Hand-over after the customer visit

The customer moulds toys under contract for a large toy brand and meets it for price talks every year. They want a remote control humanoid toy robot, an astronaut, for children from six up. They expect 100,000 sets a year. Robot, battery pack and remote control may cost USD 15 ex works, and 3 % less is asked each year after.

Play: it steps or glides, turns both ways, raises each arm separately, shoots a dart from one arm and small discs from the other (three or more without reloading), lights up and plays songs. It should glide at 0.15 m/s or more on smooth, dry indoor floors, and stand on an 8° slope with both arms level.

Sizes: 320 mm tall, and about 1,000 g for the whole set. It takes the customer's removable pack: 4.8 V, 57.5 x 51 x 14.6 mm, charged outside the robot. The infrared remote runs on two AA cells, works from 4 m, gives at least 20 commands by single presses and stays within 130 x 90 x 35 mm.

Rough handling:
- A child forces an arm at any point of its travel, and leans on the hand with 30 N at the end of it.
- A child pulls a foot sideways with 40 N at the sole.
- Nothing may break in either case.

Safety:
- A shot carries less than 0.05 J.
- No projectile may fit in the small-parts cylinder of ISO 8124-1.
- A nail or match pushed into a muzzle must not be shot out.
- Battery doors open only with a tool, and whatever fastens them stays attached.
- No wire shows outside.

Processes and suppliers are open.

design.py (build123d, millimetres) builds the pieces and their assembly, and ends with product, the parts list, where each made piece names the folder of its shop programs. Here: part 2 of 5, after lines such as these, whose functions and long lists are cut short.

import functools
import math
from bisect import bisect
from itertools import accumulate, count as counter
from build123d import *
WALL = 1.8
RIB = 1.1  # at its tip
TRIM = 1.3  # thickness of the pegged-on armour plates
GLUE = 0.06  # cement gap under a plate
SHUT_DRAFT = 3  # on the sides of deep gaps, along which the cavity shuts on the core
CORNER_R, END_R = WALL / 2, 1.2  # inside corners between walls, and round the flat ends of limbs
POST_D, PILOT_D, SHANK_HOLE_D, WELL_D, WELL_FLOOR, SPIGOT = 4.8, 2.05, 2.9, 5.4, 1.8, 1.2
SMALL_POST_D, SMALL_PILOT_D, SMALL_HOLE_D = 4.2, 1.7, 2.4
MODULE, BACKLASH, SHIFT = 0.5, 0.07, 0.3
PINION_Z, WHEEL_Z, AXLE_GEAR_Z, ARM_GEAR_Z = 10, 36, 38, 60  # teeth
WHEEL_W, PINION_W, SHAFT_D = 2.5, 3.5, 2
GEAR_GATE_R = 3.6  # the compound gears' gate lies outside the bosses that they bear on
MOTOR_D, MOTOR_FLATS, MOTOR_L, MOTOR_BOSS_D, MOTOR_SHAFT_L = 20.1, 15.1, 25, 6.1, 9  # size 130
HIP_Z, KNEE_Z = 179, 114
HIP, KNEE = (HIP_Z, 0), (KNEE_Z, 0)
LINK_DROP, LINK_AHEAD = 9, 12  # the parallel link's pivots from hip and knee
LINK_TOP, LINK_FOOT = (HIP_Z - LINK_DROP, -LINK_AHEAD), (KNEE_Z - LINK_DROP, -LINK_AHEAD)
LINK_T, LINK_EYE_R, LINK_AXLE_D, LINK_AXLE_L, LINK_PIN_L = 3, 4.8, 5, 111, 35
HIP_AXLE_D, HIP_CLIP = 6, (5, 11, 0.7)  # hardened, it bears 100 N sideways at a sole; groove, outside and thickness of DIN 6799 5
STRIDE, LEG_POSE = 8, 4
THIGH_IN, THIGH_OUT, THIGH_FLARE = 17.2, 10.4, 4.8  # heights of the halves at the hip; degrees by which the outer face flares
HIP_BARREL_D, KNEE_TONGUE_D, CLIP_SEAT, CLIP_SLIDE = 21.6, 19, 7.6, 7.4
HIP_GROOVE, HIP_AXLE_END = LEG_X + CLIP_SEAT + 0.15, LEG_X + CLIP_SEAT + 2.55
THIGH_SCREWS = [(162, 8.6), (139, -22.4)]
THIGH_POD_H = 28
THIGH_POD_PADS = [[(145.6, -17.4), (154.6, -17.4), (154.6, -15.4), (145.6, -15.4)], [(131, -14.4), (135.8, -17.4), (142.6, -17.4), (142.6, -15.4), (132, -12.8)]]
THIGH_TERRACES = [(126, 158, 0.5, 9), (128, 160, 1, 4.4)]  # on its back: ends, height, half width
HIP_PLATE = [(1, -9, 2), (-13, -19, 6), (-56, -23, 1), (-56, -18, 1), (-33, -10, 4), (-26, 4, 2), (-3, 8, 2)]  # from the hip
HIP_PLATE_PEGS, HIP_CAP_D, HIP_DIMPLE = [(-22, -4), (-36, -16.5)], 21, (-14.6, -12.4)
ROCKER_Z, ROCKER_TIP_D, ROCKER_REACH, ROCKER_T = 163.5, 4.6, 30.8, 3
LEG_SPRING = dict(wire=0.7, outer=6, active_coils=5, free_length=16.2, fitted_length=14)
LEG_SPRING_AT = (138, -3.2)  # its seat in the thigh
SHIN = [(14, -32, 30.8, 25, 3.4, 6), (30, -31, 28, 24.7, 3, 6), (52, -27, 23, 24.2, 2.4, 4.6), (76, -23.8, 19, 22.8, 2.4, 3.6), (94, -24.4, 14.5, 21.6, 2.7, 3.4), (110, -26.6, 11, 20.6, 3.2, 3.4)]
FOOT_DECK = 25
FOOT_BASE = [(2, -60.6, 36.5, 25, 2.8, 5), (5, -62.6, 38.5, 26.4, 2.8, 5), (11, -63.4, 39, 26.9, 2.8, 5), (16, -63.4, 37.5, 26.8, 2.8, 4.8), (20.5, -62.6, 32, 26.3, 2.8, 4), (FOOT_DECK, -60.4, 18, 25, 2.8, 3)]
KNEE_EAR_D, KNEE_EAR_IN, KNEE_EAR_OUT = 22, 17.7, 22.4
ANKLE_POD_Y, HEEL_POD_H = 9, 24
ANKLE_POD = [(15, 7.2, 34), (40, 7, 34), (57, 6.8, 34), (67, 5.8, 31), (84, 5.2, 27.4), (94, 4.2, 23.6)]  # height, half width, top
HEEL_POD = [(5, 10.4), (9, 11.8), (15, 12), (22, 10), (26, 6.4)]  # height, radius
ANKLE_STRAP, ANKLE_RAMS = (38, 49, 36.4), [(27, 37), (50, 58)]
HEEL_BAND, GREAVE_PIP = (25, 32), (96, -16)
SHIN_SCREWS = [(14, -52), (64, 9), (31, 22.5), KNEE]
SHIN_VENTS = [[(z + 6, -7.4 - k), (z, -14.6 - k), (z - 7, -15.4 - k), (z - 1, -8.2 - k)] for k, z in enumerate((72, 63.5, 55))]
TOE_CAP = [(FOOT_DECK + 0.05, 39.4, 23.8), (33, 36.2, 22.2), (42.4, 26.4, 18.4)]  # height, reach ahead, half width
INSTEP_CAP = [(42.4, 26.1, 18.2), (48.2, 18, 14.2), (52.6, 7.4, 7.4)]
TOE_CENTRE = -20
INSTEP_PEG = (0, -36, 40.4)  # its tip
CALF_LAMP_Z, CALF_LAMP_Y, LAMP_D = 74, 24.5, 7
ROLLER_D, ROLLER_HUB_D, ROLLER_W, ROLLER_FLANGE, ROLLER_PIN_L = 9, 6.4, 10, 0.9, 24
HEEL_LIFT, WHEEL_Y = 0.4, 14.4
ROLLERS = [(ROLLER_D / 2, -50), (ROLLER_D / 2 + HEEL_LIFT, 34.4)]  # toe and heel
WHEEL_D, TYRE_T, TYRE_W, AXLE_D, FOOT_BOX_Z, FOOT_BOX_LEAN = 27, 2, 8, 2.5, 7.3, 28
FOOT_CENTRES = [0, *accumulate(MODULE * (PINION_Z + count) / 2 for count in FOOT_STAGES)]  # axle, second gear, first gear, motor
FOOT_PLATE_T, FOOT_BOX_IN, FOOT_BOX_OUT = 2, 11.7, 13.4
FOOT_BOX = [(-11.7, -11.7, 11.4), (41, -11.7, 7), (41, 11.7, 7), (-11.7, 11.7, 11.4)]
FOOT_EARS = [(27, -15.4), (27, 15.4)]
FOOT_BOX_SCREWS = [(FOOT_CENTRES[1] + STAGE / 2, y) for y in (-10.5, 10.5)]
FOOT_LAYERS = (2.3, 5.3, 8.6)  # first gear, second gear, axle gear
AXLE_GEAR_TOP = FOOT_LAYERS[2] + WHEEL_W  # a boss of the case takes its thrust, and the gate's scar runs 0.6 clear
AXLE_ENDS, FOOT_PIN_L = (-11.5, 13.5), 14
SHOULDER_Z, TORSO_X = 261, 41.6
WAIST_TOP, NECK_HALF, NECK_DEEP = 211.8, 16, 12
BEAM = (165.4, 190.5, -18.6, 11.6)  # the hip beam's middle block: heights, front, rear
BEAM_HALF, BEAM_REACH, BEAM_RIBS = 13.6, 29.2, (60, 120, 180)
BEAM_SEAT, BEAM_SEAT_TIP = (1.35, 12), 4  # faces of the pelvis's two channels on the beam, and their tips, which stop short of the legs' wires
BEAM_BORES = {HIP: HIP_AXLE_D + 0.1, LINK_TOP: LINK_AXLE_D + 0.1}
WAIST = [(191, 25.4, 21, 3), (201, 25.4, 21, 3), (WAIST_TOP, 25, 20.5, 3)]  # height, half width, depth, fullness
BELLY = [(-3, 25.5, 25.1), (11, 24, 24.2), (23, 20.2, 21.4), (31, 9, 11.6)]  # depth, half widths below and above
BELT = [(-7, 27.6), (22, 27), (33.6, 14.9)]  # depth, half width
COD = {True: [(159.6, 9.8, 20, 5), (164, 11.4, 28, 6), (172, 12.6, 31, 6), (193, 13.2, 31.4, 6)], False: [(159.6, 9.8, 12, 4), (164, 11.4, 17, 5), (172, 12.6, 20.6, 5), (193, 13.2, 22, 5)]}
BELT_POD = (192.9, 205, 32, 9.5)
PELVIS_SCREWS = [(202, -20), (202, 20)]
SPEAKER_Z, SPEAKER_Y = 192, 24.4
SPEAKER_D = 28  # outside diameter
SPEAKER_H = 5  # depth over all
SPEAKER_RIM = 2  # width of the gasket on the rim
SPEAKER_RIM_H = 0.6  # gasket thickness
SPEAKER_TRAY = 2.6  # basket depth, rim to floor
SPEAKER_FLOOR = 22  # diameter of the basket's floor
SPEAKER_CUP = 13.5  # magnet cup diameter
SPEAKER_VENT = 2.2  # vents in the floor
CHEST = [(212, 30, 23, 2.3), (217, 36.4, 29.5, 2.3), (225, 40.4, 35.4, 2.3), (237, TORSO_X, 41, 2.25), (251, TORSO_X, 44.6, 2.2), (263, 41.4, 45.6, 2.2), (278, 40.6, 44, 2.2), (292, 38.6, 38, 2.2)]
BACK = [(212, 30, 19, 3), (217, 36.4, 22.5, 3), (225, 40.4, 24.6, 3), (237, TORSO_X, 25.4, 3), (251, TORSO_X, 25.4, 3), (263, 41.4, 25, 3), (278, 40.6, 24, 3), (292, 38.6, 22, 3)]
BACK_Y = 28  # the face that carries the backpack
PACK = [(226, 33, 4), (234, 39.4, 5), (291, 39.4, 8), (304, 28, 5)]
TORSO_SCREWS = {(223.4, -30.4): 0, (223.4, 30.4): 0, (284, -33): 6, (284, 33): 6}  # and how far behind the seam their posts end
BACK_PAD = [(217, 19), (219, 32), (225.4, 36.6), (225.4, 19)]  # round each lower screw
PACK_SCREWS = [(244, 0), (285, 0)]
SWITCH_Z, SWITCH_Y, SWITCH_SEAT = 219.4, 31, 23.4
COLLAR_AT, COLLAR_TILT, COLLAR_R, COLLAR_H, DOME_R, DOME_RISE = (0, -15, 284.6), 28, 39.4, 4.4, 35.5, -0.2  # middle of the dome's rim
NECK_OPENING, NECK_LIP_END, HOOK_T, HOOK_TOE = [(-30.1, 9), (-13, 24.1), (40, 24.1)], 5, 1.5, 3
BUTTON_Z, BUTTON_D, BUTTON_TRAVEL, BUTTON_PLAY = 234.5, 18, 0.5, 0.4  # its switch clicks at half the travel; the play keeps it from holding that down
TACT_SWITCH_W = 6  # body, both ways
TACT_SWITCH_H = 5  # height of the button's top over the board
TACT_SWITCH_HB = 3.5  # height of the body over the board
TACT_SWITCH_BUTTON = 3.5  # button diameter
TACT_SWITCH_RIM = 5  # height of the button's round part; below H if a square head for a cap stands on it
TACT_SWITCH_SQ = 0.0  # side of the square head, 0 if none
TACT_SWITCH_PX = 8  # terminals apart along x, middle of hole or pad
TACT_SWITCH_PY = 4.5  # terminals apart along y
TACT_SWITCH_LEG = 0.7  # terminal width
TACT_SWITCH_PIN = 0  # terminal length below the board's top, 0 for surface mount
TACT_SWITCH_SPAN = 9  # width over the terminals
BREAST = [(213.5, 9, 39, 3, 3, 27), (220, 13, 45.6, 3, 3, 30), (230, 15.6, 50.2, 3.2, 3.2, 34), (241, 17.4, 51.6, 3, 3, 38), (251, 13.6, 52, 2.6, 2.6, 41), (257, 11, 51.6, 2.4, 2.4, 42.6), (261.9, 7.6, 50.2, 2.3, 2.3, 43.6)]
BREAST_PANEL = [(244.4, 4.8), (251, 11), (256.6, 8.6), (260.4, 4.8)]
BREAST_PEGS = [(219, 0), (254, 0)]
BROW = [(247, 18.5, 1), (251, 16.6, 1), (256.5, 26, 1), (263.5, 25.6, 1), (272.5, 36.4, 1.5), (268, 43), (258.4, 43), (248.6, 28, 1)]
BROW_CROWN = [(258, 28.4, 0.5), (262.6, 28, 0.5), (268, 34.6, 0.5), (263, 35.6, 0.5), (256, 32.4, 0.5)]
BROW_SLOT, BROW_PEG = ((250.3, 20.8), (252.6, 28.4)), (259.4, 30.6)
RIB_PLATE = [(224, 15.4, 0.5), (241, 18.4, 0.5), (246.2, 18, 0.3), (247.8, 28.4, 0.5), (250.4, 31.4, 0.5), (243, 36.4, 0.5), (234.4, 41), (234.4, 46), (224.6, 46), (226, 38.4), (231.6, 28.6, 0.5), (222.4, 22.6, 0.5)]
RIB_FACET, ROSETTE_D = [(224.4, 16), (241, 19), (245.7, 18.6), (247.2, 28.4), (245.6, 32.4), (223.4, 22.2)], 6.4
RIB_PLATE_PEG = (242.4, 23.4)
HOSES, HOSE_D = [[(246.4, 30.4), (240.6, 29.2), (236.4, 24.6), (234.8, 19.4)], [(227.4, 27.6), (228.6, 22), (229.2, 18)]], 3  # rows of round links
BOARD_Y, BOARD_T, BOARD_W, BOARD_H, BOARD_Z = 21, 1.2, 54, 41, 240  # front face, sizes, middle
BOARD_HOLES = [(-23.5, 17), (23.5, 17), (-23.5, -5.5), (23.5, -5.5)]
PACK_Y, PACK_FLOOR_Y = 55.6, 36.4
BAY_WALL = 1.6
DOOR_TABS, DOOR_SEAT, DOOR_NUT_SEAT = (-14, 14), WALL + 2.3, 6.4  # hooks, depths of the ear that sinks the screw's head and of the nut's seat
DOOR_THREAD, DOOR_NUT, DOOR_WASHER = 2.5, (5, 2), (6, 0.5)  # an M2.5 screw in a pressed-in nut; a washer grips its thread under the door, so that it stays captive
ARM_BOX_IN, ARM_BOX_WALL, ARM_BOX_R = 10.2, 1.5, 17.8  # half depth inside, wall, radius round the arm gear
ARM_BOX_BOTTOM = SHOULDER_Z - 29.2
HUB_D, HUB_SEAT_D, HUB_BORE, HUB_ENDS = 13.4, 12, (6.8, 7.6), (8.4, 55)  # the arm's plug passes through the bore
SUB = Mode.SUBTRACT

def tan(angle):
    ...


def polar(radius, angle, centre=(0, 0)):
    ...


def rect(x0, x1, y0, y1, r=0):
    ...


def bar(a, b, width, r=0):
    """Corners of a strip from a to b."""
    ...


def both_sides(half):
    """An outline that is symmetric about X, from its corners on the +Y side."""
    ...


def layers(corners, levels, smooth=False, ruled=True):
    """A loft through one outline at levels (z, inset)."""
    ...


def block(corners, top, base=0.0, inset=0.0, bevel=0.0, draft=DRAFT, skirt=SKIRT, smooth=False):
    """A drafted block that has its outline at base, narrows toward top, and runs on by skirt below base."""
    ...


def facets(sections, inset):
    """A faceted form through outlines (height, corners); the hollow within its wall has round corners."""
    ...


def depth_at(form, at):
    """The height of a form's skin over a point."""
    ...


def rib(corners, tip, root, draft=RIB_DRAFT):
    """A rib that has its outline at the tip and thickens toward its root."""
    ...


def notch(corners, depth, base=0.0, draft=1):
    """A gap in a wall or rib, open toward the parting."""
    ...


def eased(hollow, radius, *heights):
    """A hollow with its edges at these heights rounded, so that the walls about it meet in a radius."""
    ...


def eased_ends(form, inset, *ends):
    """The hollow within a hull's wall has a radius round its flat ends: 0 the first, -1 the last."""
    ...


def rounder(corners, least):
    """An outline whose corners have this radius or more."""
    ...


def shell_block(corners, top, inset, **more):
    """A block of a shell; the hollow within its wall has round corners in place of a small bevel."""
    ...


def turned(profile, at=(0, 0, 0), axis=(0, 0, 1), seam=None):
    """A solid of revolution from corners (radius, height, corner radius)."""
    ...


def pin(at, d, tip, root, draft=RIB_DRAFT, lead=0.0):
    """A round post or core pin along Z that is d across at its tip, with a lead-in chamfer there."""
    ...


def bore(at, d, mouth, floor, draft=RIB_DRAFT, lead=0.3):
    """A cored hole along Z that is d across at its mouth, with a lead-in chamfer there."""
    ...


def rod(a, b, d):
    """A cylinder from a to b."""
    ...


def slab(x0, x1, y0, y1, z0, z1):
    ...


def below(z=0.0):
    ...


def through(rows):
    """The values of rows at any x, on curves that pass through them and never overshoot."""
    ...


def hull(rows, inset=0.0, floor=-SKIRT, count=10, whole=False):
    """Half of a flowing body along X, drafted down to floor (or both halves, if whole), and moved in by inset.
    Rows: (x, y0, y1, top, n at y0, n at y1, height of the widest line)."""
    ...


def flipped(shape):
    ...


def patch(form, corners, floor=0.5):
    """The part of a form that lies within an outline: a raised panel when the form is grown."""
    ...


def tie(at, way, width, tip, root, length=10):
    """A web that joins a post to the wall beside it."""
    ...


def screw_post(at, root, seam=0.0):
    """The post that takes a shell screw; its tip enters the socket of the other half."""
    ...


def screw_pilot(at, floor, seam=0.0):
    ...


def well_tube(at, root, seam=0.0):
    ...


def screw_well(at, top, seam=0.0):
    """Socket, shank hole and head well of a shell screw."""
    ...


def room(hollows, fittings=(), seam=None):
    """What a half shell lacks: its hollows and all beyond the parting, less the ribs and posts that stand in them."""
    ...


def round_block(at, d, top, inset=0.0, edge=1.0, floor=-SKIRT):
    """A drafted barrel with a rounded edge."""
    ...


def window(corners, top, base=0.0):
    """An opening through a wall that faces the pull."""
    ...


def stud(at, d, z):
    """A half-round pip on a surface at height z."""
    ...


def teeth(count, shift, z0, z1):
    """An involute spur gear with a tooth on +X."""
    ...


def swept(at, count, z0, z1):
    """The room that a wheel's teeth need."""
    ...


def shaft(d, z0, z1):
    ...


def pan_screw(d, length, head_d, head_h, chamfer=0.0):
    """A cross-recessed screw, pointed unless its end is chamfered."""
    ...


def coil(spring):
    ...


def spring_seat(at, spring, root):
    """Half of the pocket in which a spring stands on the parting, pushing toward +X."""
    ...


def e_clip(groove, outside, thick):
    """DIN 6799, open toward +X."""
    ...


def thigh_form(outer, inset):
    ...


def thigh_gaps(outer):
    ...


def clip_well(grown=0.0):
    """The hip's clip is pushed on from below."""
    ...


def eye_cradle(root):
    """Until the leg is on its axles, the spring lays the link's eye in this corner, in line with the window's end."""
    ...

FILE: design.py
def thigh_half(outer):
    root = 17 if outer else 28
    pads = [block([(119, -31.6, 0.5), (140, -31.4, 0.5), (140, -24), (119, -24)], 7.5, bevel=0.8, skirt=2), block([(125, -29.6, 0.5), (133, -29.6, 0.5), (133, -24), (125, -24)], 12.4, bevel=0.6, skirt=1),
            block([(121.5, -32.4, 0.4), (137.5, -32.3, 0.4), (137.5, -29), (121.5, -29)], 3.2, skirt=2.5)]  # knee pad
    pads += [patch(thigh_form(outer, -high)[0], rect(x0, x1, 5, 18), -1 - high) & below(half) for x0, x1, high, half in THIGH_TERRACES]
    fittings = [*spring_seat(LEG_SPRING_AT, LEG_SPRING, root),
                *(rib(rect(x, x + 6, y - RIB / 2, y + RIB / 2), LINK_T / 2 + 0.3, root) for x, y in ((157, -LINK_AHEAD), (128, -14.6))),  # keep the link in its plane, and from buckling
                *(screw_post(at, root) if outer else well_tube(at, root) for at in THIGH_SCREWS),
                *(tie(at, way, 4.2 if outer else 7, 0.1, root) for at, way in zip(THIGH_SCREWS, (90, -90)))]
    if outer:
        fittings += [layers(clip_well(), [(CLIP_SEAT - WALL, -1.5), (root, -1.6)]), pin(HIP, HIP_AXLE_D + 3.4, 3, root), pin(KNEE, 8, 11, root), *eye_cradle(root)]
        holes = [bore(HIP, HIP_AXLE_D + 0.3, 3, CLIP_SEAT + 1, 0.5), rib(clip_well(), CLIP_SEAT, root), bore(KNEE, POST_D + 0.6, root - 0.9, 8, 0.5),
                 *(screw_pilot(at, 7.5) for at in THIGH_SCREWS), *(pin((HIP_Z + u, v), 3.3, 8, root, 0) for u, v in HIP_PLATE_PEGS)]
    else:
        pads += [block(corners, THIGH_POD_H - 2.6, 14, bevel=0.3, skirt=0) for corners in THIGH_POD_PADS]
        fittings += [pin(HIP, HIP_AXLE_D + 3.6, 11.5, root)]
        holes = [bore(HIP, HIP_AXLE_D + 0.3, THIGH_IN + 0.2, 10, 0.5), bore(KNEE, WELL_D + 3.05, THIGH_IN + 0.2, 10, 0.5), *(screw_well(at, 30) for at in THIGH_SCREWS),
                 rib(rect(143.4, 144.6, -20, 10), THIGH_POD_H - 0.6, 30, 10)]  # joint line of the pod
    with BuildPart() as thigh:
        add([*thigh_form(outer, 0), *pads])
        add(room([*thigh_form(outer, WALL), *thigh_gaps(outer)], fittings), mode=SUB)
        add(holes, mode=SUB)
    return thigh.part


@functools.cache
def make_thigh_outer_right():
    return thigh_half(True)


def make_thigh_outer_left():
    return flipped(make_thigh_outer_right())


@functools.cache
def make_thigh_inner_left():
    return thigh_half(False)


def make_thigh_inner_right():
    return flipped(make_thigh_inner_left())


@functools.cache
def make_hip_plate_right():
    r = HIP_CAP_D / 2
    with BuildPart() as plate:
        add(block(HIP_PLATE, TRIM + 0.2, bevel=0.5, skirt=0))
        add(turned([(0, 0), (r, 0), (r - 0.3, 3.6, 1.4), (r - 2.8, 4.8), (6.4, 4.8), (6, 4.3), (4.4, 4.3), (4, 5), (0, 5)]))  # cap over the hip's clip
        add([pin(at, 2.8, -2, 0.5, lead=0.3) for at in HIP_PLATE_PEGS])
        add([pin((0, 0), 16, 2.7, -1), pin(HIP_DIMPLE, 3, TRIM - 0.3, 3)], mode=SUB)
    return plate.part


def make_hip_plate_left():
    return flipped(make_hip_plate_right())


def make_leg_link():
    """From its upper pivot; the arm presses on the centring spring."""
    length, half = HIP_Z - KNEE_Z, LINK_T / 2
    x, y = LEG_SPRING_AT[0] + LEG_SPRING["fitted_length"] - LINK_TOP[0], LEG_SPRING_AT[1] + LINK_AHEAD
    with BuildPart() as link:
        with BuildSketch(Plane.XY.offset(-half)):
            with Locations((0, 0), (-length, 0)):
                Circle(LINK_EYE_R)
            Polygon((0, 2.5), (x + 8, 2.5), (x + 3, y + 3), (x, y + 3), (x, y + 0.9), (x - 3, y + 0.7), (x - 3, y - 0.7), (x, y - 0.9), (x, 2.5), (-length, 2.5), (-length, -4.5), (0, -4.5), align=None)
        extrude(amount=LINK_T)
        add([bore((at, 0), LINK_AXLE_D + 0.15, side * half, 0, 0, 0.5) for at in (0, -length) for side in (-1, 1)], mode=SUB)
    return link.part


def make_link_pin():
    return shaft(LINK_AXLE_D, 0, LINK_PIN_L)


def leg_spring(swing):
    """The link slides along the thigh as the leg swings."""
    a = math.radians(swing)
    return {**LEG_SPRING, "fitted_length": round(LEG_SPRING["fitted_length"] - LINK_AHEAD * math.sin(a) + LINK_DROP * (1 - math.cos(a)), 2)}


def make_leg_spring_left():
    return coil(leg_spring(LEG_POSE))


def make_leg_spring_right():
    return coil(leg_spring(-LEG_POSE))


# ---------------------------------------------------------------- shins and feet
@functools.cache
def shin_hull(inset):
    return hull(SHIN, inset)


def calf_nozzle(inset):
    """The thruster that holds the calf's lamp."""
    return turned([(0, 12), (9.5 - inset, 12), (6.8 - inset, CALF_LAMP_Y - 0.2 - inset, 0.8), (0, CALF_LAMP_Y + 0.2 - inset)], (CALF_LAMP_Z, 0, 0), (0, 1, 0), (0, 0, -1))


def shin_form(outer, inset):
    forms = [shin_hull(inset), eased_ends(hull(FOOT_BASE, inset, -4), inset, 0, -1), round_block(KNEE, KNEE_EAR_D + 1, KNEE_EAR_OUT, inset, 2, -5), calf_nozzle(inset)]
    if outer:
        forms += [hull([(x, ANKLE_POD_Y - half, ANKLE_POD_Y + half, top, 2.1, 2.1, top - half) for x, half, top in ANKLE_POD], inset, -2.5),
                  hull([(x, ANKLE_POD_Y - r, ANKLE_POD_Y + r, HEEL_POD_H + r, 2.1, 2.1, HEEL_POD_H) for x, r in HEEL_POD], inset, -2),
                  block(rect(*ANKLE_STRAP[:2], ANKLE_POD_Y - 9, ANKLE_POD_Y + 9, 1.5), ANKLE_STRAP[2], 20, inset, 3.5, skirt=12)]
    return forms


def shin_gaps(outer):
    gap = functools.partial(notch, draft=SHUT_DRAFT)
    return [gap([(130, -20.7), (100.7, -20.7), (100.7, 18), (130, 18)], 11), gap(rect(100.7, 130, -14.5, 18.2), KNEE_EAR_IN),  # the thigh's tongue and the link
            *(gap(rect(-3, x + ROLLER_D / 2 + 0.8, y - ROLLER_D / 2 - 0.8, y + ROLLER_D / 2 + (3 if y > 0 else 0.8)), ROLLER_W / 2 + 0.3) for x, y in ROLLERS),
            gap(rect(-3, 6.2, WHEEL_Y - 11.6, WHEEL_Y + 11.6), FOOT_BOX_Z + FOOT_BOX_OUT + 0.5 if outer else TYRE_W / 2 + 1.4),  # wheel and gearcase
            notch(rect(FOOT_DECK - 3, FOOT_DECK + 0.5, -45, -39), 3.1),  # the toe cap's tab
            rod((CALF_LAMP_Z, 16, 0), (CALF_LAMP_Z, 28, 0), LAMP_D + 0.1)]


def in_shin_at(x, y):
    """A place of the foot's gearcase, which leans forward from the axle."""
    return polar(y, 90 - FOOT_BOX_LEAN, polar(x, -FOOT_BOX_LEAN, (WHEEL_D / 2, WHEEL_Y)))


def shin_half(outer):
    ears, gap = [in_shin_at(*at) for at in FOOT_EARS], LINK_T / 2 + 0.25
    relief = [patch(shin_hull(-0.6), [(108.6, -34), (88, -34), (89, -18, 6), (95, -9, 3), (108.6, -9)], -1),  # greave
              patch(shin_hull(-0.5), rect(78, 90, -34, -12), -1.5) & below(6.6),
              *(patch(shin_hull(-0.8), vent) for vent in SHIN_VENTS), patch(shin_hull(-0.7), rect(*HEEL_BAND, 20, 34), -1.2) & below(14), stud(GREAVE_PIP, 2.6, depth_at(shin_hull(-0.6), GREAVE_PIP)),
              rib(rect(108.8, 114.2, -23.4, -21.6), 10.5, -2),  # tongue under the thigh
              turned([(3.9, -1), (6.8, -1), (6.2, 1.2), (4, 1.2)], (*KNEE, KNEE_EAR_OUT)),
              turned([(0, 2.9), (5.4, 3.1, 2), (5.2, 18.4, 5), (0, 18.4)], (0, -39, 22.4), (1, 0, 0), (0, 0, -1)),  # toe bumper
              patch(hull(FOOT_BASE, -0.6, -4), rect(17.5, 23.4, -70, -58.4), -1)]
    fittings = [*(pin(at, 5, ROLLER_W / 2 + 0.3, 30) for at in ROLLERS), pin(LINK_FOOT, LINK_AXLE_D + 3, gap, 30), tie(LINK_FOOT, 180, 1.4, gap + 0.1, 30, 14)]  # the web takes the link's thrust into the wall
    fittings += [tie(SHIN_SCREWS[2], 90, 3.4 if outer else 6, 0.1, 30, 7)]
    holes = [*(bore(at, SHAFT_D + 0.16, ROLLER_W / 2 + 0.3, ROLLER_PIN_L / 2 + 0.3, 0.5) for at in ROLLERS), bore(LINK_FOOT, LINK_AXLE_D + 0.32, gap, LINK_PIN_L / 2 + 0.3, 0.5)]
    if outer:
        fittings += [*(pin(at, SMALL_POST_D, FOOT_BOX_Z + FOOT_PLATE_T, 40) for at in ears), *(screw_post(at, 40) for at in SHIN_SCREWS)]
        holes += [rib(rect(*ends, ANKLE_POD_Y - 2.4, ANKLE_POD_Y + 2.4, 1.5), ANKLE_POD[1][2] - 0.7, 40) for ends in ANKLE_RAMS]
        holes += [*(screw_pilot(at, 10 if at[0] < FOOT_DECK else 17) for at in SHIN_SCREWS), *(bore(at, SMALL_PILOT_D, FOOT_BOX_Z + FOOT_PLATE_T, 18) for at in ears)]
    else:
        fittings += [*(well_tube(at, 30) for at in SHIN_SCREWS),
                     rib(bar(*(in_shin_at(FOOT_CENTRES[3] + x, 0) for x in (-4, 4)), 2), MOTOR_L + 1.65 - FOOT_BOX_Z, 30)]  # behind the motor
        holes += [screw_well(at, 30) for at in SHIN_SCREWS]
    with BuildPart() as shin:
        add([*shin_form(outer, 0), *relief])
        add(room([*shin_form(outer, WALL), *shin_gaps(outer)], fittings), mode=SUB)
        add(holes, mode=SUB)
    return shin.part


@functools.cache
def make_shin_outer_right():
    return shin_half(True)


def make_shin_outer_left():
    return flipped(make_shin_outer_right())


@functools.cache
def make_shin_inner_left():
    return shin_half(False)


def make_shin_inner_right():
    return flipped(make_shin_inner_left())


def toe_form(rows, inset, past=0.0):
    """Upright: X across the foot, Y rearward, Z the height."""
    last = len(rows) - 1
    return Solid.make_loft([Wire.make_ellipse(ahead - 1.35 * inset, half - 1.15 * inset, Plane((0, TOE_CENTRE, z - past * (k == 0) - inset * (k == last)), x_dir=(0, 1, 0))) for k, (z, ahead, half) in enumerate(rows)])


def behind_toe():
    """The shin, which the toe caps lean against, and the drafted face at which they end."""
    upright = Plane((0, 0, 0), x_dir=(0, 0, 1), z_dir=(-1, 0, 0))
    return (upright * hull(SHIN, -0.25, whole=True)).fuse(block(rect(-32, 32, TOE_CENTRE - 1.8, 40), 60, FOOT_DECK, draft=SHUT_DRAFT, skirt=FOOT_DECK))


def toe_seam(rows):
    """The shin's seam runs on over the caps."""
    return slab(-0.2, 0.2, -70, TOE_CENTRE, rows[0][0] - 0.2, 60).cut(toe_form(rows, 0.25, 0.5))


def make_toe_cap():
    with BuildPart() as cap:
        add(toe_form(TOE_CAP, 0))
        add(toe_form(TOE_CAP, 1.6, 0.5).cut(rib(rect(-2.9, 2.9, -43, -41), 20, 44)), mode=SUB)
        add(rib(rect(-2.9, 2.9, -43, -41), FOOT_DECK - 2, FOOT_DECK + 1))  # tab
        add([behind_toe(), toe_seam(TOE_CAP), pin(INSTEP_PEG[:2], 3.1, 38, 44, 0)], mode=SUB)
    return cap.part


def make_instep_cap():
    with BuildPart() as cap:
        add(toe_form(INSTEP_CAP, 0))
        add(toe_form(INSTEP_CAP, 1.7, 0.5), mode=SUB)
        add(pin(INSTEP_PEG[:2], 2.9, INSTEP_PEG[2], 52, lead=0.3) & toe_form(INSTEP_CAP, 0.8, 3))  # peg
        add([behind_toe(), toe_seam(INSTEP_CAP)], mode=SUB)
    return cap.part


def make_lamp_lens():
    r = LAMP_D / 2
    return turned([(1.59, -4), (r - 0.4, -4), (r - 0.05, -3.6), (r, 0), (r + 1.3, 0), (r + 1.2, 1.1), (2, 2.6, 2), (0, 2.6), (0, 0.6), (1.54, 0.6)])


def make_roller():
    r, half = ROLLER_HUB_D / 2, ROLLER_W / 2
    return turned([(1.1, -half), (r - 0.45, -half), (r - 0.08, 0.4 - half), (r, half - ROLLER_FLANGE), (r + 0.6, half - ROLLER_FLANGE), (r + 0.6, half), (1.1, half), (1.05, half - ROLLER_FLANGE / 2)])


def make_roller_tyre():
    """It rolls freely ahead and grips sideways; its bore is 3 % under the roller."""
    r, inside, half = ROLLER_D / 2, 0.97 * ROLLER_HUB_D / 2, ROLLER_W / 2 - ROLLER_FLANGE
    return turned([(inside - 0.07, -half), (r, -half, 0.6), (r, half, 0.6), (inside, half)])


def make_roller_pin():
    return shaft(SHAFT_D, 0, ROLLER_PIN_L)


def make_foot_motor_plate():
    _, second, first, at = ((x, 0) for x in FOOT_CENTRES)
    cradle = rect(at[0] - MOTOR_FLATS / 2 - 0.05, at[0] + MOTOR_FLATS / 2 + 0.05, -MOTOR_D / 2 - 0.05, MOTOR_D / 2 + 0.05, 4)
    with BuildPart() as plate:
        add([block(FOOT_BOX, FOOT_PLATE_T, skirt=0, draft=0), block(bar(*((x, y * 1.2) for x, y in FOOT_EARS), 6.4, 3), FOOT_PLATE_T, skirt=0, draft=0)])
        add([layers(cradle, [(FOOT_PLATE_T, -1.45), (0, -1.45), (-11, -1.3)]), pin(second, 3.9, FOOT_LAYERS[1] - 0.15, 1).cut(swept(first, WHEEL_Z, 0, 6)), pin((0, 0), 5.4, -1.6, 1), *(pin(at, 5.4, FOOT_PLATE_T, 0, 0) for at in FOOT_BOX_SCREWS)])
        add(layers(cradle, [(0, 0), (-10.5, -0.1), (-11.1, -0.4)]), mode=SUB)
        add(turned(rect(GEAR_GATE_R - 1, GEAR_GATE_R + 1, FOOT_PLATE_T - 0.4, FOOT_PLATE_T + 0.1), (*first, 0)), mode=SUB)  # the scar of the gear's gate runs in this groove
        add([bore(at, MOTOR_BOSS_D + 0.1, 0, 3, 0), bore((0, 0), AXLE_D + 0.1, FOOT_PLATE_T, -3, 0), *(bore(centre, SHAFT_D - 0.04, 0, 6, 0, 0.2) for centre in (first, second)),
             *(pin(at, SMALL_HOLE_D, -1, 3, 0) for at in (*FOOT_EARS, *FOOT_BOX_SCREWS))], mode=SUB)
    return plate.part


def make_foot_gearcase():
    _, second, first, _ = ((x, 0) for x in FOOT_CENTRES)
    over_first, over_axle = FOOT_LAYERS[0] + WHEEL_W + PINION_W + 0.15, AXLE_GEAR_TOP + 0.15
    hollow = eased(block(FOOT_BOX, FOOT_BOX_IN + 1.3, FOOT_PLATE_T, 1.3, draft=0.6, skirt=1), 0.7, FOOT_BOX_IN)
    with BuildPart() as case:
        add([block(FOOT_BOX, FOOT_BOX_OUT, FOOT_PLATE_T, bevel=1.5, draft=0.6, skirt=0), *(block(rect(x - 2.3, x + 2.3, y - 2.3, y + 2.3, 2.2), FOOT_BOX_OUT - 1.5, FOOT_PLATE_T, draft=0.6, skirt=0) for x, y in FOOT_BOX_SCREWS)])
        add(hollow.cut(*(pin(at, SMALL_POST_D - 0.2, 0, 14) for at in FOOT_BOX_SCREWS), pin(first, 3.9, over_first, 14), pin((0, 0), AXLE_D + 3, over_axle, 14)), mode=SUB)
        add([bore((0, 0), AXLE_D + 0.1, over_axle, 15, 0), bore(second, SHAFT_D + 0.05, FOOT_BOX_IN, 15, 0), bore(first, SHAFT_D + 0.05, over_first, 15, 0, 0.15),
             *(bore(at, SMALL_PILOT_D, FOOT_PLATE_T, FOOT_BOX_IN - 1.5, lead=0.2) for at in FOOT_BOX_SCREWS)], mode=SUB)
    return case.part


def make_foot_gear_pin():
    """Knurled where it stands in the motor plate."""
    return shaft(SHAFT_D, 0, FOOT_PIN_L)


def make_axle_gear():
    with BuildPart() as gear:
        add([teeth(AXLE_GEAR_Z, -SHIFT, FOOT_LAYERS[2], AXLE_GEAR_TOP), pin((0, 0), 4.1, FOOT_PLATE_T + 0.15, FOOT_BOX_IN - 1, 0.5)])
        Hole((AXLE_D - 0.05) / 2)  # pressed on the axle's knurl
    return gear.part


def make_axle():
    return shaft(AXLE_D, *AXLE_ENDS)


def make_wheel():
    r, half = WHEEL_D / 2 - TYRE_T, TYRE_W / 2
    bore_r = (AXLE_D - 0.05) / 2  # pressed on the axle's knurl
    return turned([(bore_r, -half), (2.7, -half), (2.8, -0.8, 0.8), (r - 1.5, -0.8, 0.8), (r - 1.4, -half), (r - 0.4, -half), (r - 0.08, 0.4 - half), (r, half - 0.1), (r + 1, half - 0.1), (r + 1, half + 0.9), (r - 1.4, half + 0.9),
                   (r - 1.5, 0.8, 0.8), (2.8, 0.8, 0.8), (2.7, half + 1.5), (bore_r + 0.3, half + 1.5), (bore_r, half + 1.2)])


def make_tyre():
    """Its bore is 3 % under the wheel's rim."""
    r, half = WHEEL_D / 2, TYRE_W / 2
    return turned([(r - TYRE_T - 0.4, 0.1 - half), (r, 0.1 - half, 0.8), (r, half - 0.1, 0.8), (r - TYRE_T - 0.33, half - 0.1)])


# ---------------------------------------------------------------- pelvis
def centred(rows):
    return [(x, -half, half, *rest) for x, half, *rest in rows]

def pelvis_form(front, inset):
    z0, z1, half, deep = BELT_POD
    forms = [hull(centred(COD[front]), inset, -4), shell_block(rect(z0, z1, -half, half, 0.6), deep, inset, bevel=1.4, skirt=5),
             shell_block(rect(204, WAIST_TOP + 4.8, -NECK_HALF, NECK_HALF), NECK_DEEP, inset, skirt=6)]
    if front:
        belly = [(z, both_sides([(191 + z * tan(1), low), (WAIST_TOP - z * tan(1), high)])) for z, low, high in BELLY]
        belt = [(z, both_sides([(182 + z * tan(1), min(half - 0.8, 15)), (188.6, half), (200.6 - z * tan(1), half)])) for z, half in BELT]
        return [*forms, facets(belly, inset), facets(belt, inset)]
    return [*forms, hull(centred(WAIST), inset), block(rect(SPEAKER_Z - 17.2, SPEAKER_Z + 17.2, -17.2, 17.2, 6), SPEAKER_Y + 1 + WALL, inset=inset, bevel=0.8, skirt=7)]


def pelvis_gaps(front):
    z0, z1, ahead, behind = BEAM
    return [block(rect(z0 - 0.1, z1 + 0.1, -40, 40), (-ahead if front else behind) + 0.1, draft=0.3, skirt=4), notch(rect(ROCKER_Z - 1.9, z0 + 1, -40, 40), 5.4, draft=SHUT_DRAFT),
            rod((150, 0, 0), (ROCKER_Z, 0, 0), 4.25), notch(rect(WAIST_TOP, 222, -9.2, 9.2), 6, draft=SHUT_DRAFT),  # hip beam, rocker, its pivot, cables
            *(notch(rect(z1 - 3, z1 + 1.1, side * (BEAM_HALF + 1), side * 41), 0.1 - ahead, draft=SHUT_DRAFT) for side in (-1, 1) if front)]  # the beam's ends under the belt


def beam_seat(side):
    """A channel on the beam's top: a rib beside its fin, a web, and a strut from the end of its block up to the waist."""
    low, short, tall, (near, far) = BEAM[1] + 0.15, WAIST_TOP - 12, WAIST_TOP - WALL / 2, BEAM_SEAT
    channel = [(low, near), (short, near), (short, near + RIB), (low + RIB, near + RIB, CORNER_R), (low + RIB, far - RIB, CORNER_R), (tall, far - RIB), (tall, far), (low, far)]
    floor = BELT[-1][0] - WALL
    seat = rib([(x, side * y, *radius) for x, y, *radius in channel], BEAM_SEAT_TIP, floor + 1, 0.5).fuse(slab(low - 2, tall + 2, -far - 2, far + 2, floor, floor + WALL))
    return seat.fillet(WALL / 4, seat.faces().filter_by_position(Axis.Z, floor - 0.01, floor + 0.01)[0].inner_wires()[0].edges())  # it flares into the belt


def pelvis_half(front):
    relief = [block(rect(WAIST_TOP + 2.5, WAIST_TOP + 4.3, -NECK_HALF - 2.6, NECK_HALF + 2.6), NECK_DEEP + 2.6, draft=0.5, skirt=2), turned([(0, 157.3), (3.8, 157.7), (3.8, 160.6), (0, 160.6)], axis=(1, 0, 0), seam=(0, 0, -1))]
    fittings = [*(screw_post(at, 40) if front else well_tube(at, 40) for at in PELVIS_SCREWS), *(tie(at, math.copysign(90, at[1]), 4.2 if front else 7, 0.1, 30, 7) for at in PELVIS_SCREWS),
                *(beam_seat(side) for side in (-1, 1) if front)]
    if front:
        relief += [block(both_sides([(185.6, 3.4), (191.4, 6.6), (194, 14), (199.7, 12.6)]), 35.4, 32.6, bevel=0.8, skirt=0), block(both_sides([(199, 6), (WAIST_TOP - 0.7, 10)]), 33.8, 29.8, bevel=1.6, skirt=0),
                   patch(hull(centred(COD[True]), -1.1), both_sides([(162, 2.8), (184, 4.2)]))]
        holes = [*(screw_pilot(at, 17) for at in PELVIS_SCREWS), rib(both_sides([(196.6, 1.6, 1), (200, 3.2, 2), (206, 3, 2), (208.4, 1.4, 1)]), 32.8, 45, 5)]  # navel
    else:
        fittings += [turned([(SPEAKER_D / 2 + 0.1, SPEAKER_Y - 2.4), (24, SPEAKER_Y - 2.4), (24, 30), (12, 30), (12, SPEAKER_Y), (SPEAKER_D / 2 + 0.05, SPEAKER_Y)], (SPEAKER_Z, 0, 0))]
        holes = [*(screw_well(at, 40) for at in PELVIS_SCREWS), *(rib(rect(SPEAKER_Z + x - 1, SPEAKER_Z + x + 1, -half, half, 0.9), 24, 30) for x, half in ((-8, 7), (-4, 10), (0, 11), (4, 10), (8, 7)))]
    with BuildPart() as pelvis:
        add([*pelvis_form(front, 0), *relief])
        add(room([*pelvis_form(front, WALL), *pelvis_gaps(front)], fittings), mode=SUB)
        add(holes, mode=SUB)
    return pelvis.part


def make_pelvis_front():
    return pelvis_half(True)


def make_pelvis_rear():
    return pelvis_half(False)


def beam_section(inset):
    """Round about the hip axle, drawn out to the link's axle."""
    big, small = HIP_BARREL_D / 2 - 0.2 - inset, 4.5 - inset
    way, apart = math.degrees(math.atan2(-LINK_AHEAD, -LINK_DROP)), math.hypot(LINK_AHEAD, LINK_DROP)
    spread = math.degrees(math.acos((big - small) / apart))
    a, b, c, d = (polar(r, way + side * spread, at) for r, at, side in ((big, HIP, 1), (big, HIP, -1), (small, LINK_TOP, -1), (small, LINK_TOP, 1)))
    return Wire([Edge.make_three_point_arc(a, polar(big, way + 180, HIP), b), Edge.make_line(b, c), Edge.make_three_point_arc(c, polar(small, way, LINK_TOP), d), Edge.make_line(d, a)])


def hip_beam(stock, bore_draft):
    """In the legs' axes; both ends alike. Ribs tie the hip axle's boss to the tube over its whole length."""
    z0, z1, ahead, behind = BEAM
    tube = lambda inset, lean, a, b: Solid.make_loft([Pos(0, 0, a) * beam_section(inset), Pos(0, 0, b) * beam_section(inset + lean)], True)
    bosses = [pin(at, d + 3.2, BEAM_REACH + 2, 0, 0.5) for at, d in ((HIP, HIP_AXLE_D), (LINK_TOP, LINK_AXLE_D))]
    ribs = [rib(bar(HIP, polar(10, way, HIP), 1.3), BEAM_REACH + 2, 0, 0.5) for way in BEAM_RIBS]
    frame = rect(z0, z1, ahead, behind, 1)
    pockets = [[(189, -17, 1), (189, -7, 1), (174, -17, 0.9)], [(167, 10, 0.9), (173, 10, 0.9), (167, 3.2, 0.9)], [(189.2, 10.3, 0.9), (184.4, 10.3, 0.9), (189.2, 5.2, 0.9)]]
    cells = tube(1.9, -0.3, 1, BEAM_REACH + 1).cut(*bosses, *ribs).solids()
    with BuildPart() as beam:
        add([tube(0, 0.26, 0, BEAM_REACH), block(frame, BEAM_HALF, draft=0.5, skirt=0), block(rect(z1 - 1, z1 + 5, -17, -4, 0.5), 1.2, skirt=0)])
        add([cell.fillet(CORNER_R, cell.edges().filter_by_position(Axis.Z, 0, BEAM_REACH)) for cell in cells], mode=SUB)
        add(pin(HIP, HIP_AXLE_D + 3, BEAM_REACH + 0.25, BEAM_REACH - 0.5, 0.5))  # the thigh's thrust face
        add([eased(rib(corners, 1, BEAM_HALF + 1, 0.5), 0.7, 1) for corners in pockets], mode=SUB)
        add([rib(rect(185, 193, -2.6, 0.6), 3, BEAM_REACH + 1, 0.5),  # the leg's wires are laid in through this slot
             *(pin(at, d - stock, 0, BEAM_REACH + 1, bore_draft) for at, d in BEAM_BORES.items())], mode=SUB)
        mirror(about=Plane.XY)
    return beam.part


def make_hip_beam():
    """Its bores are drilled straight, so that they hold the axles at their mouths."""
    return hip_beam(0, 0)


def make_hip_axle():
    r, floor, past = HIP_AXLE_D / 2, HIP_CLIP[0] / 2, HIP_GROOVE + HIP_CLIP[2] + 0.05
    half = [(r, HIP_GROOVE), (floor, HIP_GROOVE), (floor, past), (r, past), (r, HIP_AXLE_END - 0.4), (r - 0.4, HIP_AXLE_END), (0, HIP_AXLE_END)]
    return turned([*((x, -z) for x, z in half[::-1]), *half])


def make_hip_clip():
    return e_clip(*HIP_CLIP)


def make_link_axle():
    """The thighs' outer walls keep it in."""
    return shaft(LINK_AXLE_D, 0, LINK_AXLE_L)


def make_rocker():
    half = ROCKER_T / 2
    with BuildPart() as rocker:
        with BuildSketch(Plane.XY.offset(-half)):
            Polygon(*both_sides([(-ROCKER_REACH, 1.5), (-8, 3.8), (8, 3.8), (ROCKER_REACH, 1.5)]), align=None)
            with Locations((-ROCKER_REACH, 0), (ROCKER_REACH, 0)):
                Circle(ROCKER_TIP_D / 2)
        extrude(amount=ROCKER_T)
        add(pin((0, 0), 4, -5.6, 0, 0.5, 0.3))
    return rocker.part


def make_speaker_basket():
    a, b, g = SPEAKER_D / 2 - SPEAKER_RIM - 0.8, SPEAKER_FLOOR / 2, -SPEAKER_RIM_H
    with BuildPart() as basket:
        with BuildSketch(Plane.XZ):  # 0.5 mm sheet, pressed to a tray with a flat rim
            with BuildLine():
                Polyline((0, -SPEAKER_TRAY), (b, -SPEAKER_TRAY), (a, g), (SPEAKER_D / 2, g), (SPEAKER_D / 2, g - 0.5), (a + 0.5, g - 0.5), (b + 0.4, -SPEAKER_TRAY - 0.5), (0, -SPEAKER_TRAY - 0.5), close=True)
            make_face()
        revolve(axis=Axis.Z)
        with PolarLocations((SPEAKER_CUP + SPEAKER_FLOOR) / 4, 6):
            Cylinder(SPEAKER_VENT / 2, 100, mode=Mode.SUBTRACT)
        with Locations((0, 0, -SPEAKER_H)):
            Cylinder(SPEAKER_CUP / 2, SPEAKER_H - SPEAKER_TRAY, align=(Align.CENTER, Align.CENTER, Align.MIN))  # the magnet in its cup
        fillet(basket.edges().group_by(Axis.Z)[0], 0.5)
    return basket.part


def make_speaker_cone():
    a, g, c = SPEAKER_D / 2 - SPEAKER_RIM, -SPEAKER_RIM_H, SPEAKER_CUP * 0.36
    roll, low = 0.07 * SPEAKER_D, -SPEAKER_TRAY + 0.6
    with BuildPart() as cone:
        with BuildSketch(Plane.XZ):  # rim, roll, cone and dome: one curve drawn twice, 0.25 mm apart
            with BuildLine():
                for up in (0, 0.25):
                    Line((a - 0.02, g + up), (a - 0.8, g + up))
                    ThreePointArc((a - 0.8, g + up), (a - 0.8 - roll / 2, g + up + 0.1 * roll), (a - 0.8 - roll, g + up))
                    Line((a - 0.8 - roll, g + up), (c, low + up))
                    ThreePointArc((c, low + up), (c / 2, low + up + 0.19 * c), (0, low + up + 0.25 * c))
                Line((a - 0.02, g), (a - 0.02, g + 0.25))
                Line((0, low + 0.25 * c), (0, low + 0.25 * c + 0.25))
            make_face()
        revolve(axis=Axis.Z)
    return cone.part


def make_speaker_gasket():
    with BuildPart() as gasket:
        Cylinder(SPEAKER_D / 2, SPEAKER_RIM_H, align=(Align.CENTER, Align.CENTER, Align.MAX))
        Cylinder(SPEAKER_D / 2 - SPEAKER_RIM, SPEAKER_RIM_H, align=(Align.CENTER, Align.CENTER, Align.MAX), mode=Mode.SUBTRACT)
    return gasket.part


def make_speaker_terminals():
    wide = (SPEAKER_FLOOR - SPEAKER_CUP) / 2 - 0.6
    with BuildPart() as terminals:
        with Locations((0, -(SPEAKER_FLOOR + SPEAKER_CUP) / 4, -SPEAKER_TRAY - 0.5)):
            Box(SPEAKER_CUP * 0.38, wide, 0.6, align=(Align.CENTER, Align.CENTER, Align.MAX))
        with Locations((-SPEAKER_CUP * 0.1, -(SPEAKER_FLOOR + SPEAKER_CUP) / 4, -SPEAKER_TRAY - 1.1), (SPEAKER_CUP * 0.1, -(SPEAKER_FLOOR + SPEAKER_CUP) / 4, -SPEAKER_TRAY - 1.1)):
            Cylinder(min(wide, SPEAKER_CUP * 0.2) * 0.4, 0.2, align=(Align.CENTER, Align.CENTER, Align.MAX))  # solder
    return terminals.part


# ---------------------------------------------------------------- torso
def collar_place():
    """The rim of the dome: X up the slope toward the back, Z square to the rim."""
    return Pos(COLLAR_AT) * Rot(COLLAR_TILT, 0, 0) * Rot(0, 0, 90)


def half_place(front):
    return Location(Plane((0, 0, 0), x_dir=(0, 0, 1), z_dir=(0, -1 if front else 1, 0)))


def over_collar(front, inset=0.0):
    """All above the collar's seat and ahead of the back wall."""
    above = collar_place() * slab(-90, 90, -60, 60, -COLLAR_H - inset, 60)
    return half_place(front).inverse() * (above & slab(-70, 70, -120, BACK_Y - WALL, 0, 400))


def neck_lip():
    plate = slab(-60, NECK_LIP_END, -60, 60, -COLLAR_H - WALL, 1 - COLLAR_H).cut(layers(both_sides(NECK_OPENING), [(-10, 0), (0, 0)]))
    return half_place(True).inverse() * collar_place() * plate


@functools.cache
def chest_hull(inset):
    return hull(centred(CHEST), inset)


def torso_form(front, inset):
    if front:
        return [chest_hull(inset)]
    return [hull(centred(BACK), inset), block(both_sides(PACK), BACK_Y, inset=inset, draft=0.8, skirt=4), block(rect(212.6, 226, -16, 16, 2), SWITCH_Y, inset=inset, bevel=1, skirt=5)]


def torso_gaps(front):
    gaps = [notch(rect(205, 216.3, -NECK_HALF - 0.4, NECK_HALF + 0.4), NECK_DEEP + 0.1, draft=SHUT_DRAFT), rod((SHOULDER_Z, -50, 0), (SHOULDER_Z, 50, 0), HUB_D + 0.3)]
    if front:
        return [*gaps, window(rect(BUTTON_Z - 2.3, BUTTON_Z + 2.3, -2.3, 2.3, 2.2), 50, 34)]
    return [*gaps, *(window(rect(233.2, 279.6, side * 10.2, side * 34.6), 32, 24) for side in (-1, 1)), window(rect(247.4, 256.2, -6, 6, 1), 32, 24),  # the shoulders' motors; the battery's lead with its plug
            window(rect(SWITCH_Z - 1.9, SWITCH_Z + 1.9, -3.9, 3.9), 34, 27)]


def gearcase_ribs(front):
    """Saddles that take the shoulder gearcases, with a rib between them at the rear."""
    x0 = SHOULDER_Z + 1
    if front:
        return [rib([(x0, side * y) for y in (9, 34.6)] + [(x0 + RIB, side * y) for y in (34.6, 9)], ARM_BOX_R + 0.1, 50, 0.5) for side in (-1, 1)]
    return [*(rib(rect(ARM_BOX_BOTTOM - 0.3 - RIB, ARM_BOX_BOTTOM - 0.3, side * 11, side * 42), 6, 30, 0.5) for side in (-1, 1)), rib(rect(262, 262 + RIB, -9.8, 9.8), 9, BACK_Y - 1, 0.5)]


def make_torso_front():
    posts = [(BOARD_Z + v, u) for u, v in BOARD_HOLES]
    pecs = [patch(chest_hull(-2.2), [(x, side * y) for x, y in ((252.4, 16.2), (257.4, 25), (263.4, 24.6), (265, 19), (261.6, 11.6))]) for side in (-1, 1)]
    bands = [patch(chest_hull(-1), [(x, side * y) for x, y in ((213.6, 11.4), (213.6, 30), (216.4, 31), (221.6, 14.8))]) for side in (-1, 1)]
    fittings = [*(screw_post(at, 50, -back) for at, back in TORSO_SCREWS.items()), *(pin(at, SMALL_POST_D, BOARD_Y, 50) for at in posts), *gearcase_ribs(True), neck_lip(),
                *(tie(at, math.copysign(90, at[1]), 2.4, 0.2, 30) for at, back in TORSO_SCREWS.items() if back)]
    pegs = [*BREAST_PEGS, *((x, side * y) for x, y in (BROW_PEG, RIB_PLATE_PEG) for side in (-1, 1))]
    with BuildPart() as torso:
        add([chest_hull(0), *pecs, *bands, *(pin(at, POST_D + 1, -back - SPIGOT - 1, -1) for at, back in TORSO_SCREWS.items() if back)])
        add(room([*torso_form(True, WALL), *torso_gaps(True)], fittings), mode=SUB)
        add([over_collar(True), *(screw_pilot(at, 0.6 if back else 17, -back) for at, back in TORSO_SCREWS.items()), *(bore(at, SMALL_PILOT_D, BOARD_Y, BOARD_Y + 7.5, lead=0.2) for at in posts), *(pin(at, 3.2, 22, 60, 0) for at in pegs)], mode=SUB)
    return torso.part


def make_torso_rear():
    switch = [(SWITCH_Z, y) for y in (-9.5, 9.5)]
    fittings = [*(well_tube(at, 40, back) for at, back in TORSO_SCREWS.items()), *gearcase_ribs(False), *(tie(at, math.copysign(90, at[1]), 7, back + 0.1, 30) for at, back in TORSO_SCREWS.items()),
                *(pin(at, SMALL_POST_D, SWITCH_SEAT, 40) for at in switch)]
    pads = [patch(hull(centred(BACK), -0.7), [(x, side * y) for x, y in BACK_PAD]) for side in (-1, 1)]
    with BuildPart() as torso:
        add([*torso_form(False, 0), *pads, *(pin(at, POST_D, PACK_FLOOR_Y - 1.6, BACK_Y - 1, lead=0.3) for at in PACK_SCREWS)])
        add(room([*torso_form(False, WALL), *torso_gaps(False)], fittings), mode=SUB)
        add([over_collar(False), *(screw_well(at, 40, back) for at, back in TORSO_SCREWS.items()), *(bore(at, PILOT_D, PACK_FLOOR_Y - 1.6, BACK_Y - 0.6) for at in PACK_SCREWS),
             *(bore(at, SMALL_PILOT_D, SWITCH_SEAT, SWITCH_Y - 0.95, lead=0.2) for at in switch)], mode=SUB)
    return torso.part


def make_power_switch():
    """Slide switch with two ears, from the face of its ears; the lever slides along Y."""
    with BuildPart() as switch:
        add([slab(-3.7, 3.7, -12, 12, -0.5, 0), slab(-3.7, 3.7, -6.6, 6.6, -3, 4.6), *(slab(-1, 1, y - 0.25, y + 0.25, -6, -3) for y in (-4.5, 0, 4.5))])
        add([slab(-1.6, 1.6, -3.3, 3.3, 2, 5), *(rod((0, y, -1), (0, y, 1), SMALL_HOLE_D) for y in (-9.5, 9.5))], mode=SUB)
    return switch.part


def make_power_lever():
    return slab(-1.55, 1.55, -1.5, 1.5, 2.05, 9.4)


def breast_hull(inset):
    return hull(centred(BREAST), inset, 18)


def button_face():
    return through(BREAST)(BUTTON_Z)[2]


def button_flange():
    """The back of its flange."""
    return button_face() - 7 - BUTTON_PLAY


def make_chest_cover():
    ridge = patch(breast_hull(-0.6), both_sides([(246.4, 2.6), (252, 4.4), (259.6, 2.6)]), 30)
    with BuildPart() as cover:
        add([breast_hull(0), ridge, patch(breast_hull(-0.3), both_sides(BREAST_PANEL), 30)])
        add(room([breast_hull(1.6)], seam=chest_hull(-GLUE)), mode=SUB)
        add(pin((BUTTON_Z, 0), BUTTON_D + 3, button_face() - 5.9, button_face() + 2) & breast_hull(0.8))  # guides the button and stops its flange
        add([pin(at, 2.7, through(CHEST)(at[0])[2] - 2.6, through(BREAST)(at[0])[2] - 1.1, lead=0.3) for at in BREAST_PEGS])
        add(pin((BUTTON_Z, 0), BUTTON_D + 0.4, 44, 60), mode=SUB)
    return cover.part


def make_chest_button():
    """Its stem rests on the tactile switch of the main board; its flange stops on the chest."""
    r, face, flange, switch = BUTTON_D / 2, button_face() + 0.9, button_flange(), BOARD_Y + TACT_SWITCH_H
    return turned([(0, switch), (1.5, switch), (1.8, switch + 0.3), (2.05, face - 1.8), (r - 1.6, face - 2.2), (r - 1.45, flange), (r + 1.1, flange), (r + 1.1, flange + 1.1), (r, flange + 1.1), (r - 0.1, face - 0.7, 0.5),
                   (r - 3, face - 0.1), (r - 3.3, face - 0.4), (0, face - 0.1)])


def make_tact_switch_body():
    side, pin = TACT_SWITCH_W / 2, TACT_SWITCH_PX / 2
    leg = [(side - 0.3, 1), (side - 0.3, 1.3), (side + 0.7, 1.3), (side + 0.7, 0.3), (TACT_SWITCH_SPAN / 2, 0.3), (TACT_SWITCH_SPAN / 2, 0), (side + 0.4, 0), (side + 0.4, 1)]
    if TACT_SWITCH_PIN:  # kinked, so that it holds in the board until it is soldered
        leg = [(side - 0.3, 1), (side - 0.3, 1.3), (pin + 0.15, 1.3), (pin + 0.15, 0), (TACT_SWITCH_SPAN / 2, -1), (pin + 0.15, -2), (pin + 0.1, -TACT_SWITCH_PIN),
               (pin - 0.1, -TACT_SWITCH_PIN), (pin - 0.15, -2), (TACT_SWITCH_SPAN / 2 - 0.3, -1), (pin - 0.15, 0), (pin - 0.15, 1)]
    with BuildPart() as body:
        with Locations((0, 0, (TACT_SWITCH_HB - 0.4) / 2)):
            Box(TACT_SWITCH_W, TACT_SWITCH_W, TACT_SWITCH_HB - 0.4)
        with Locations((0, 0, TACT_SWITCH_HB - 0.2)):
            Box(TACT_SWITCH_W - 0.3, TACT_SWITCH_W - 0.3, 0.4)  # the steel cover
        with Locations(*[(s * 0.38 * TACT_SWITCH_W, t * 0.38 * TACT_SWITCH_W, TACT_SWITCH_HB + 0.1) for s in (-1, 1) for t in (-1, 1)]):
            Cylinder(0.07 * TACT_SWITCH_W, 0.2)  # the pegs that rivet it on
        with Locations((0, 0, TACT_SWITCH_HB)):
            Cylinder(TACT_SWITCH_BUTTON / 2 + 0.1, 2.6, mode=Mode.SUBTRACT)
        for y in (-TACT_SWITCH_PY / 2, TACT_SWITCH_PY / 2):
            with BuildSketch(Plane.XZ.offset(y)):
                with BuildLine():
                    Polyline(*leg, close=True)
                make_face()
                mirror(about=Plane.YZ)
            extrude(amount=TACT_SWITCH_LEG / 2, both=True)
    return body.part


def make_tact_switch_button():
    with BuildPart() as button:
        with Locations((0, 0, TACT_SWITCH_HB - 0.8)):
            Cylinder(TACT_SWITCH_BUTTON / 2, TACT_SWITCH_RIM - TACT_SWITCH_HB + 0.8, align=(Align.CENTER, Align.CENTER, Align.MIN))
        chamfer(button.faces().sort_by(Axis.Z)[-1].edges(), 0.15)
        if TACT_SWITCH_SQ:
            with Locations((0, 0, (TACT_SWITCH_RIM + TACT_SWITCH_H) / 2)):
                Box(TACT_SWITCH_SQ, TACT_SWITCH_SQ, TACT_SWITCH_H - TACT_SWITCH_RIM)  # a cap presses onto it
    return button.part


def plate_on(form, corners, thick, floor=0.5):
    """An armour plate that lies on a form."""
    return patch(form(-thick - GLUE), corners, floor)


def peg_into_chest(at, height):
    skin = depth_at(chest_hull(0), at)
    return pin(at, 2.7, skin - 3.6, skin + height, lead=0.3)


def links(points, pitch):
    path = Edge.make_spline([(*p, 0) for p in points])
    count = round(path.length / pitch)
    return [tuple(path @ (k / count))[:2] for k in range(count + 1)]


def hose(points):
    """A row of round links along the chest."""
    return [Pos(0, 0, depth_at(chest_hull(0), at)) * round_block(at, HOSE_D, 3.8, edge=1.4) for at in links(points, 2.2)]


@functools.cache
def make_brow_right():
    with BuildPart() as brow:
        add([plate_on(chest_hull, BROW, 2.6, 22.5), plate_on(chest_hull, BROW_CROWN, 3.8)])
        add([chest_hull(-GLUE), rib(bar(*BROW_SLOT, 2.2, 1), 30, 60)], mode=SUB)
        add(peg_into_chest(BROW_PEG, 1.6))
    return brow.part


def make_brow_left():
    return make_brow_right().mirror(Plane.XZ)


@functools.cache
def make_rib_plate_right():
    (x, y), r = HOSES[1][0], ROSETTE_D / 2
    with BuildPart() as plate:
        add([plate_on(chest_hull, RIB_PLATE, TRIM), plate_on(chest_hull, RIB_FACET, TRIM + 0.4), plate_on(chest_hull, rect(x - r, x + r, y - r, y + r, r), TRIM + 0.7)])
        add([link for points in HOSES for link in hose(points)])
        add(chest_hull(-GLUE), mode=SUB)
        add(peg_into_chest(RIB_PLATE_PEG, 0.9))
    return plate.part


def make_rib_plate_left():
    return make_rib_plate_right().mirror(Plane.XZ)


# ---------------------------------------------------------------- backpack
def bay(sizes, grown=0.0):
    x0, x1, half, floor, top = sizes
    return eased(layers(rect(x0, x1, -half, half, 2), [(floor - grown, -grown), (top + 1, -grown - 0.3)]), BAY_WALL / 2 + grown, floor - grown)


def door_screw(sizes):
    return sizes[1] + 4.4, 0


def door_recess(sizes, grown=0.0):
    return rib(rect(sizes[1] - 1, door_screw(sizes)[0] + 4.1 + grown, -5 - grown, 5 + grown, 1), sizes[4] - DOOR_SEAT - grown, sizes[4] + 1)


def bay_walls(sizes):
    """They flare into the shell that carries them."""
    x0, x1, half, _, top = sizes
    walls, shell = bay(sizes, BAY_WALL), block(rect(x0 - 5, x1 + 5, -half - 5, half + 5), top + 1, top - WALL, skirt=0)
    root = walls.fuse(shell)
    root = root.fillet(CORNER_R, root.faces().filter_by_position(Axis.Z, top - WALL - 0.01, top - WALL + 0.01)[0].inner_wires()[0].edges())
    return [root, door_recess(sizes, BAY_WALL), rib(rect(x1 + 0.5, door_screw(sizes)[0] + 4, -4.2, 4.2, 2), top - DOOR_NUT_SEAT - DOOR_NUT[1] - 0.6, top - DOOR_SEAT)]


def hook_gaps(sizes):
    """Where the door's hooks pass under the wall."""
    x0, _, _, floor, top = sizes
    return [rib(rect(x0 - 2.25, x0 + 2.7, y - 4.15, y + 4.15), top - 1.15, floor - 3, SHUT_DRAFT) for y in DOOR_TABS]


def hexagon(flats, z0, z1, at=(0, 0)):
    return layers([polar(flats / math.sqrt(3), 30 + 60 * k, at) for k in range(6)], [(z0, 0), (z1, 0)])


def bay_cuts(sizes):
    at, top = door_screw(sizes), sizes[4]
    return [bay(sizes), door_recess(sizes), *hook_gaps(sizes), pin(at, DOOR_WASHER[0] + 0.4, top - DOOR_SEAT - DOOR_WASHER[1] - 0.2, top), pin(at, SHANK_HOLE_D, top - DOOR_NUT_SEAT - 1, top, 0),
            hexagon(DOOR_NUT[0] - 0.04, top - DOOR_NUT_SEAT - DOOR_NUT[1] - 1, top - DOOR_NUT_SEAT, at)]


def make_door_screw():
    return pan_screw(DOOR_THREAD, 8, 5, 2.1, 0.3)


def make_door_nut():
    with BuildPart() as nut:
        add(Rot(0, 0, 30) * hexagon(DOOR_NUT[0], 0, DOOR_NUT[1]))
        Hole(DOOR_THREAD / 2)
    return nut.part


def make_door_washer():
    outside, thick = DOOR_WASHER
    return turned([(DOOR_THREAD / 2 - 0.03, 0), (outside / 2, 0), (outside / 2, thick), (DOOR_THREAD / 2 - 0.03, thick)])


def door(sizes):
    x0, x1, half, _, top = sizes
    end = door_screw(sizes)[0] + 3.9
    with BuildPart() as plate:
        add([block(both_sides([(x0, half, 2), (x1, half, 2), (x1, 4.8), (end, 4.8, 1)]), top, top - WALL, skirt=0), block(rect(x0 + 3, x1 - 4, -5.5, 5.5, 1), top + 0.7, top - 1, bevel=0.5, skirt=0)])
        add([Solid.extrude(Face(Wire.make_polygon([(x, y - 3.7, top + z) for x, z in ((x0 + 1.4, -1.3), (x0 - 1.2, -1.3), (x0 - 1.2, -2.6), (x0 + 1.4, -2.6))])), (0, 7.4, 0)) for y in DOOR_TABS])
        add(block(rect(x1, end, -4.8, 4.8, 1), top - DOOR_SEAT, top - WALL, skirt=0))
        add([pin(door_screw(sizes), SHANK_HOLE_D, top - 5, top + 1, 0), pin(door_screw(sizes), WELL_D, top - DOOR_SEAT + WALL, top + 1)], mode=SUB)
    return plate.part


def backpack_form(inset, least_radius=0.0):
    return block(rounder(both_sides(PACK), least_radius), PACK_Y + 0.4, BACK_Y, inset + 0.4, 4.4)


def backpack_room():
    """Both edges of its bevel are rounded."""
    hollow = backpack_form(WALL, 8)
    return eased(hollow, WALL, *{round(v.Z, 3) for v in hollow.vertices() if v.Z > BACK_Y})
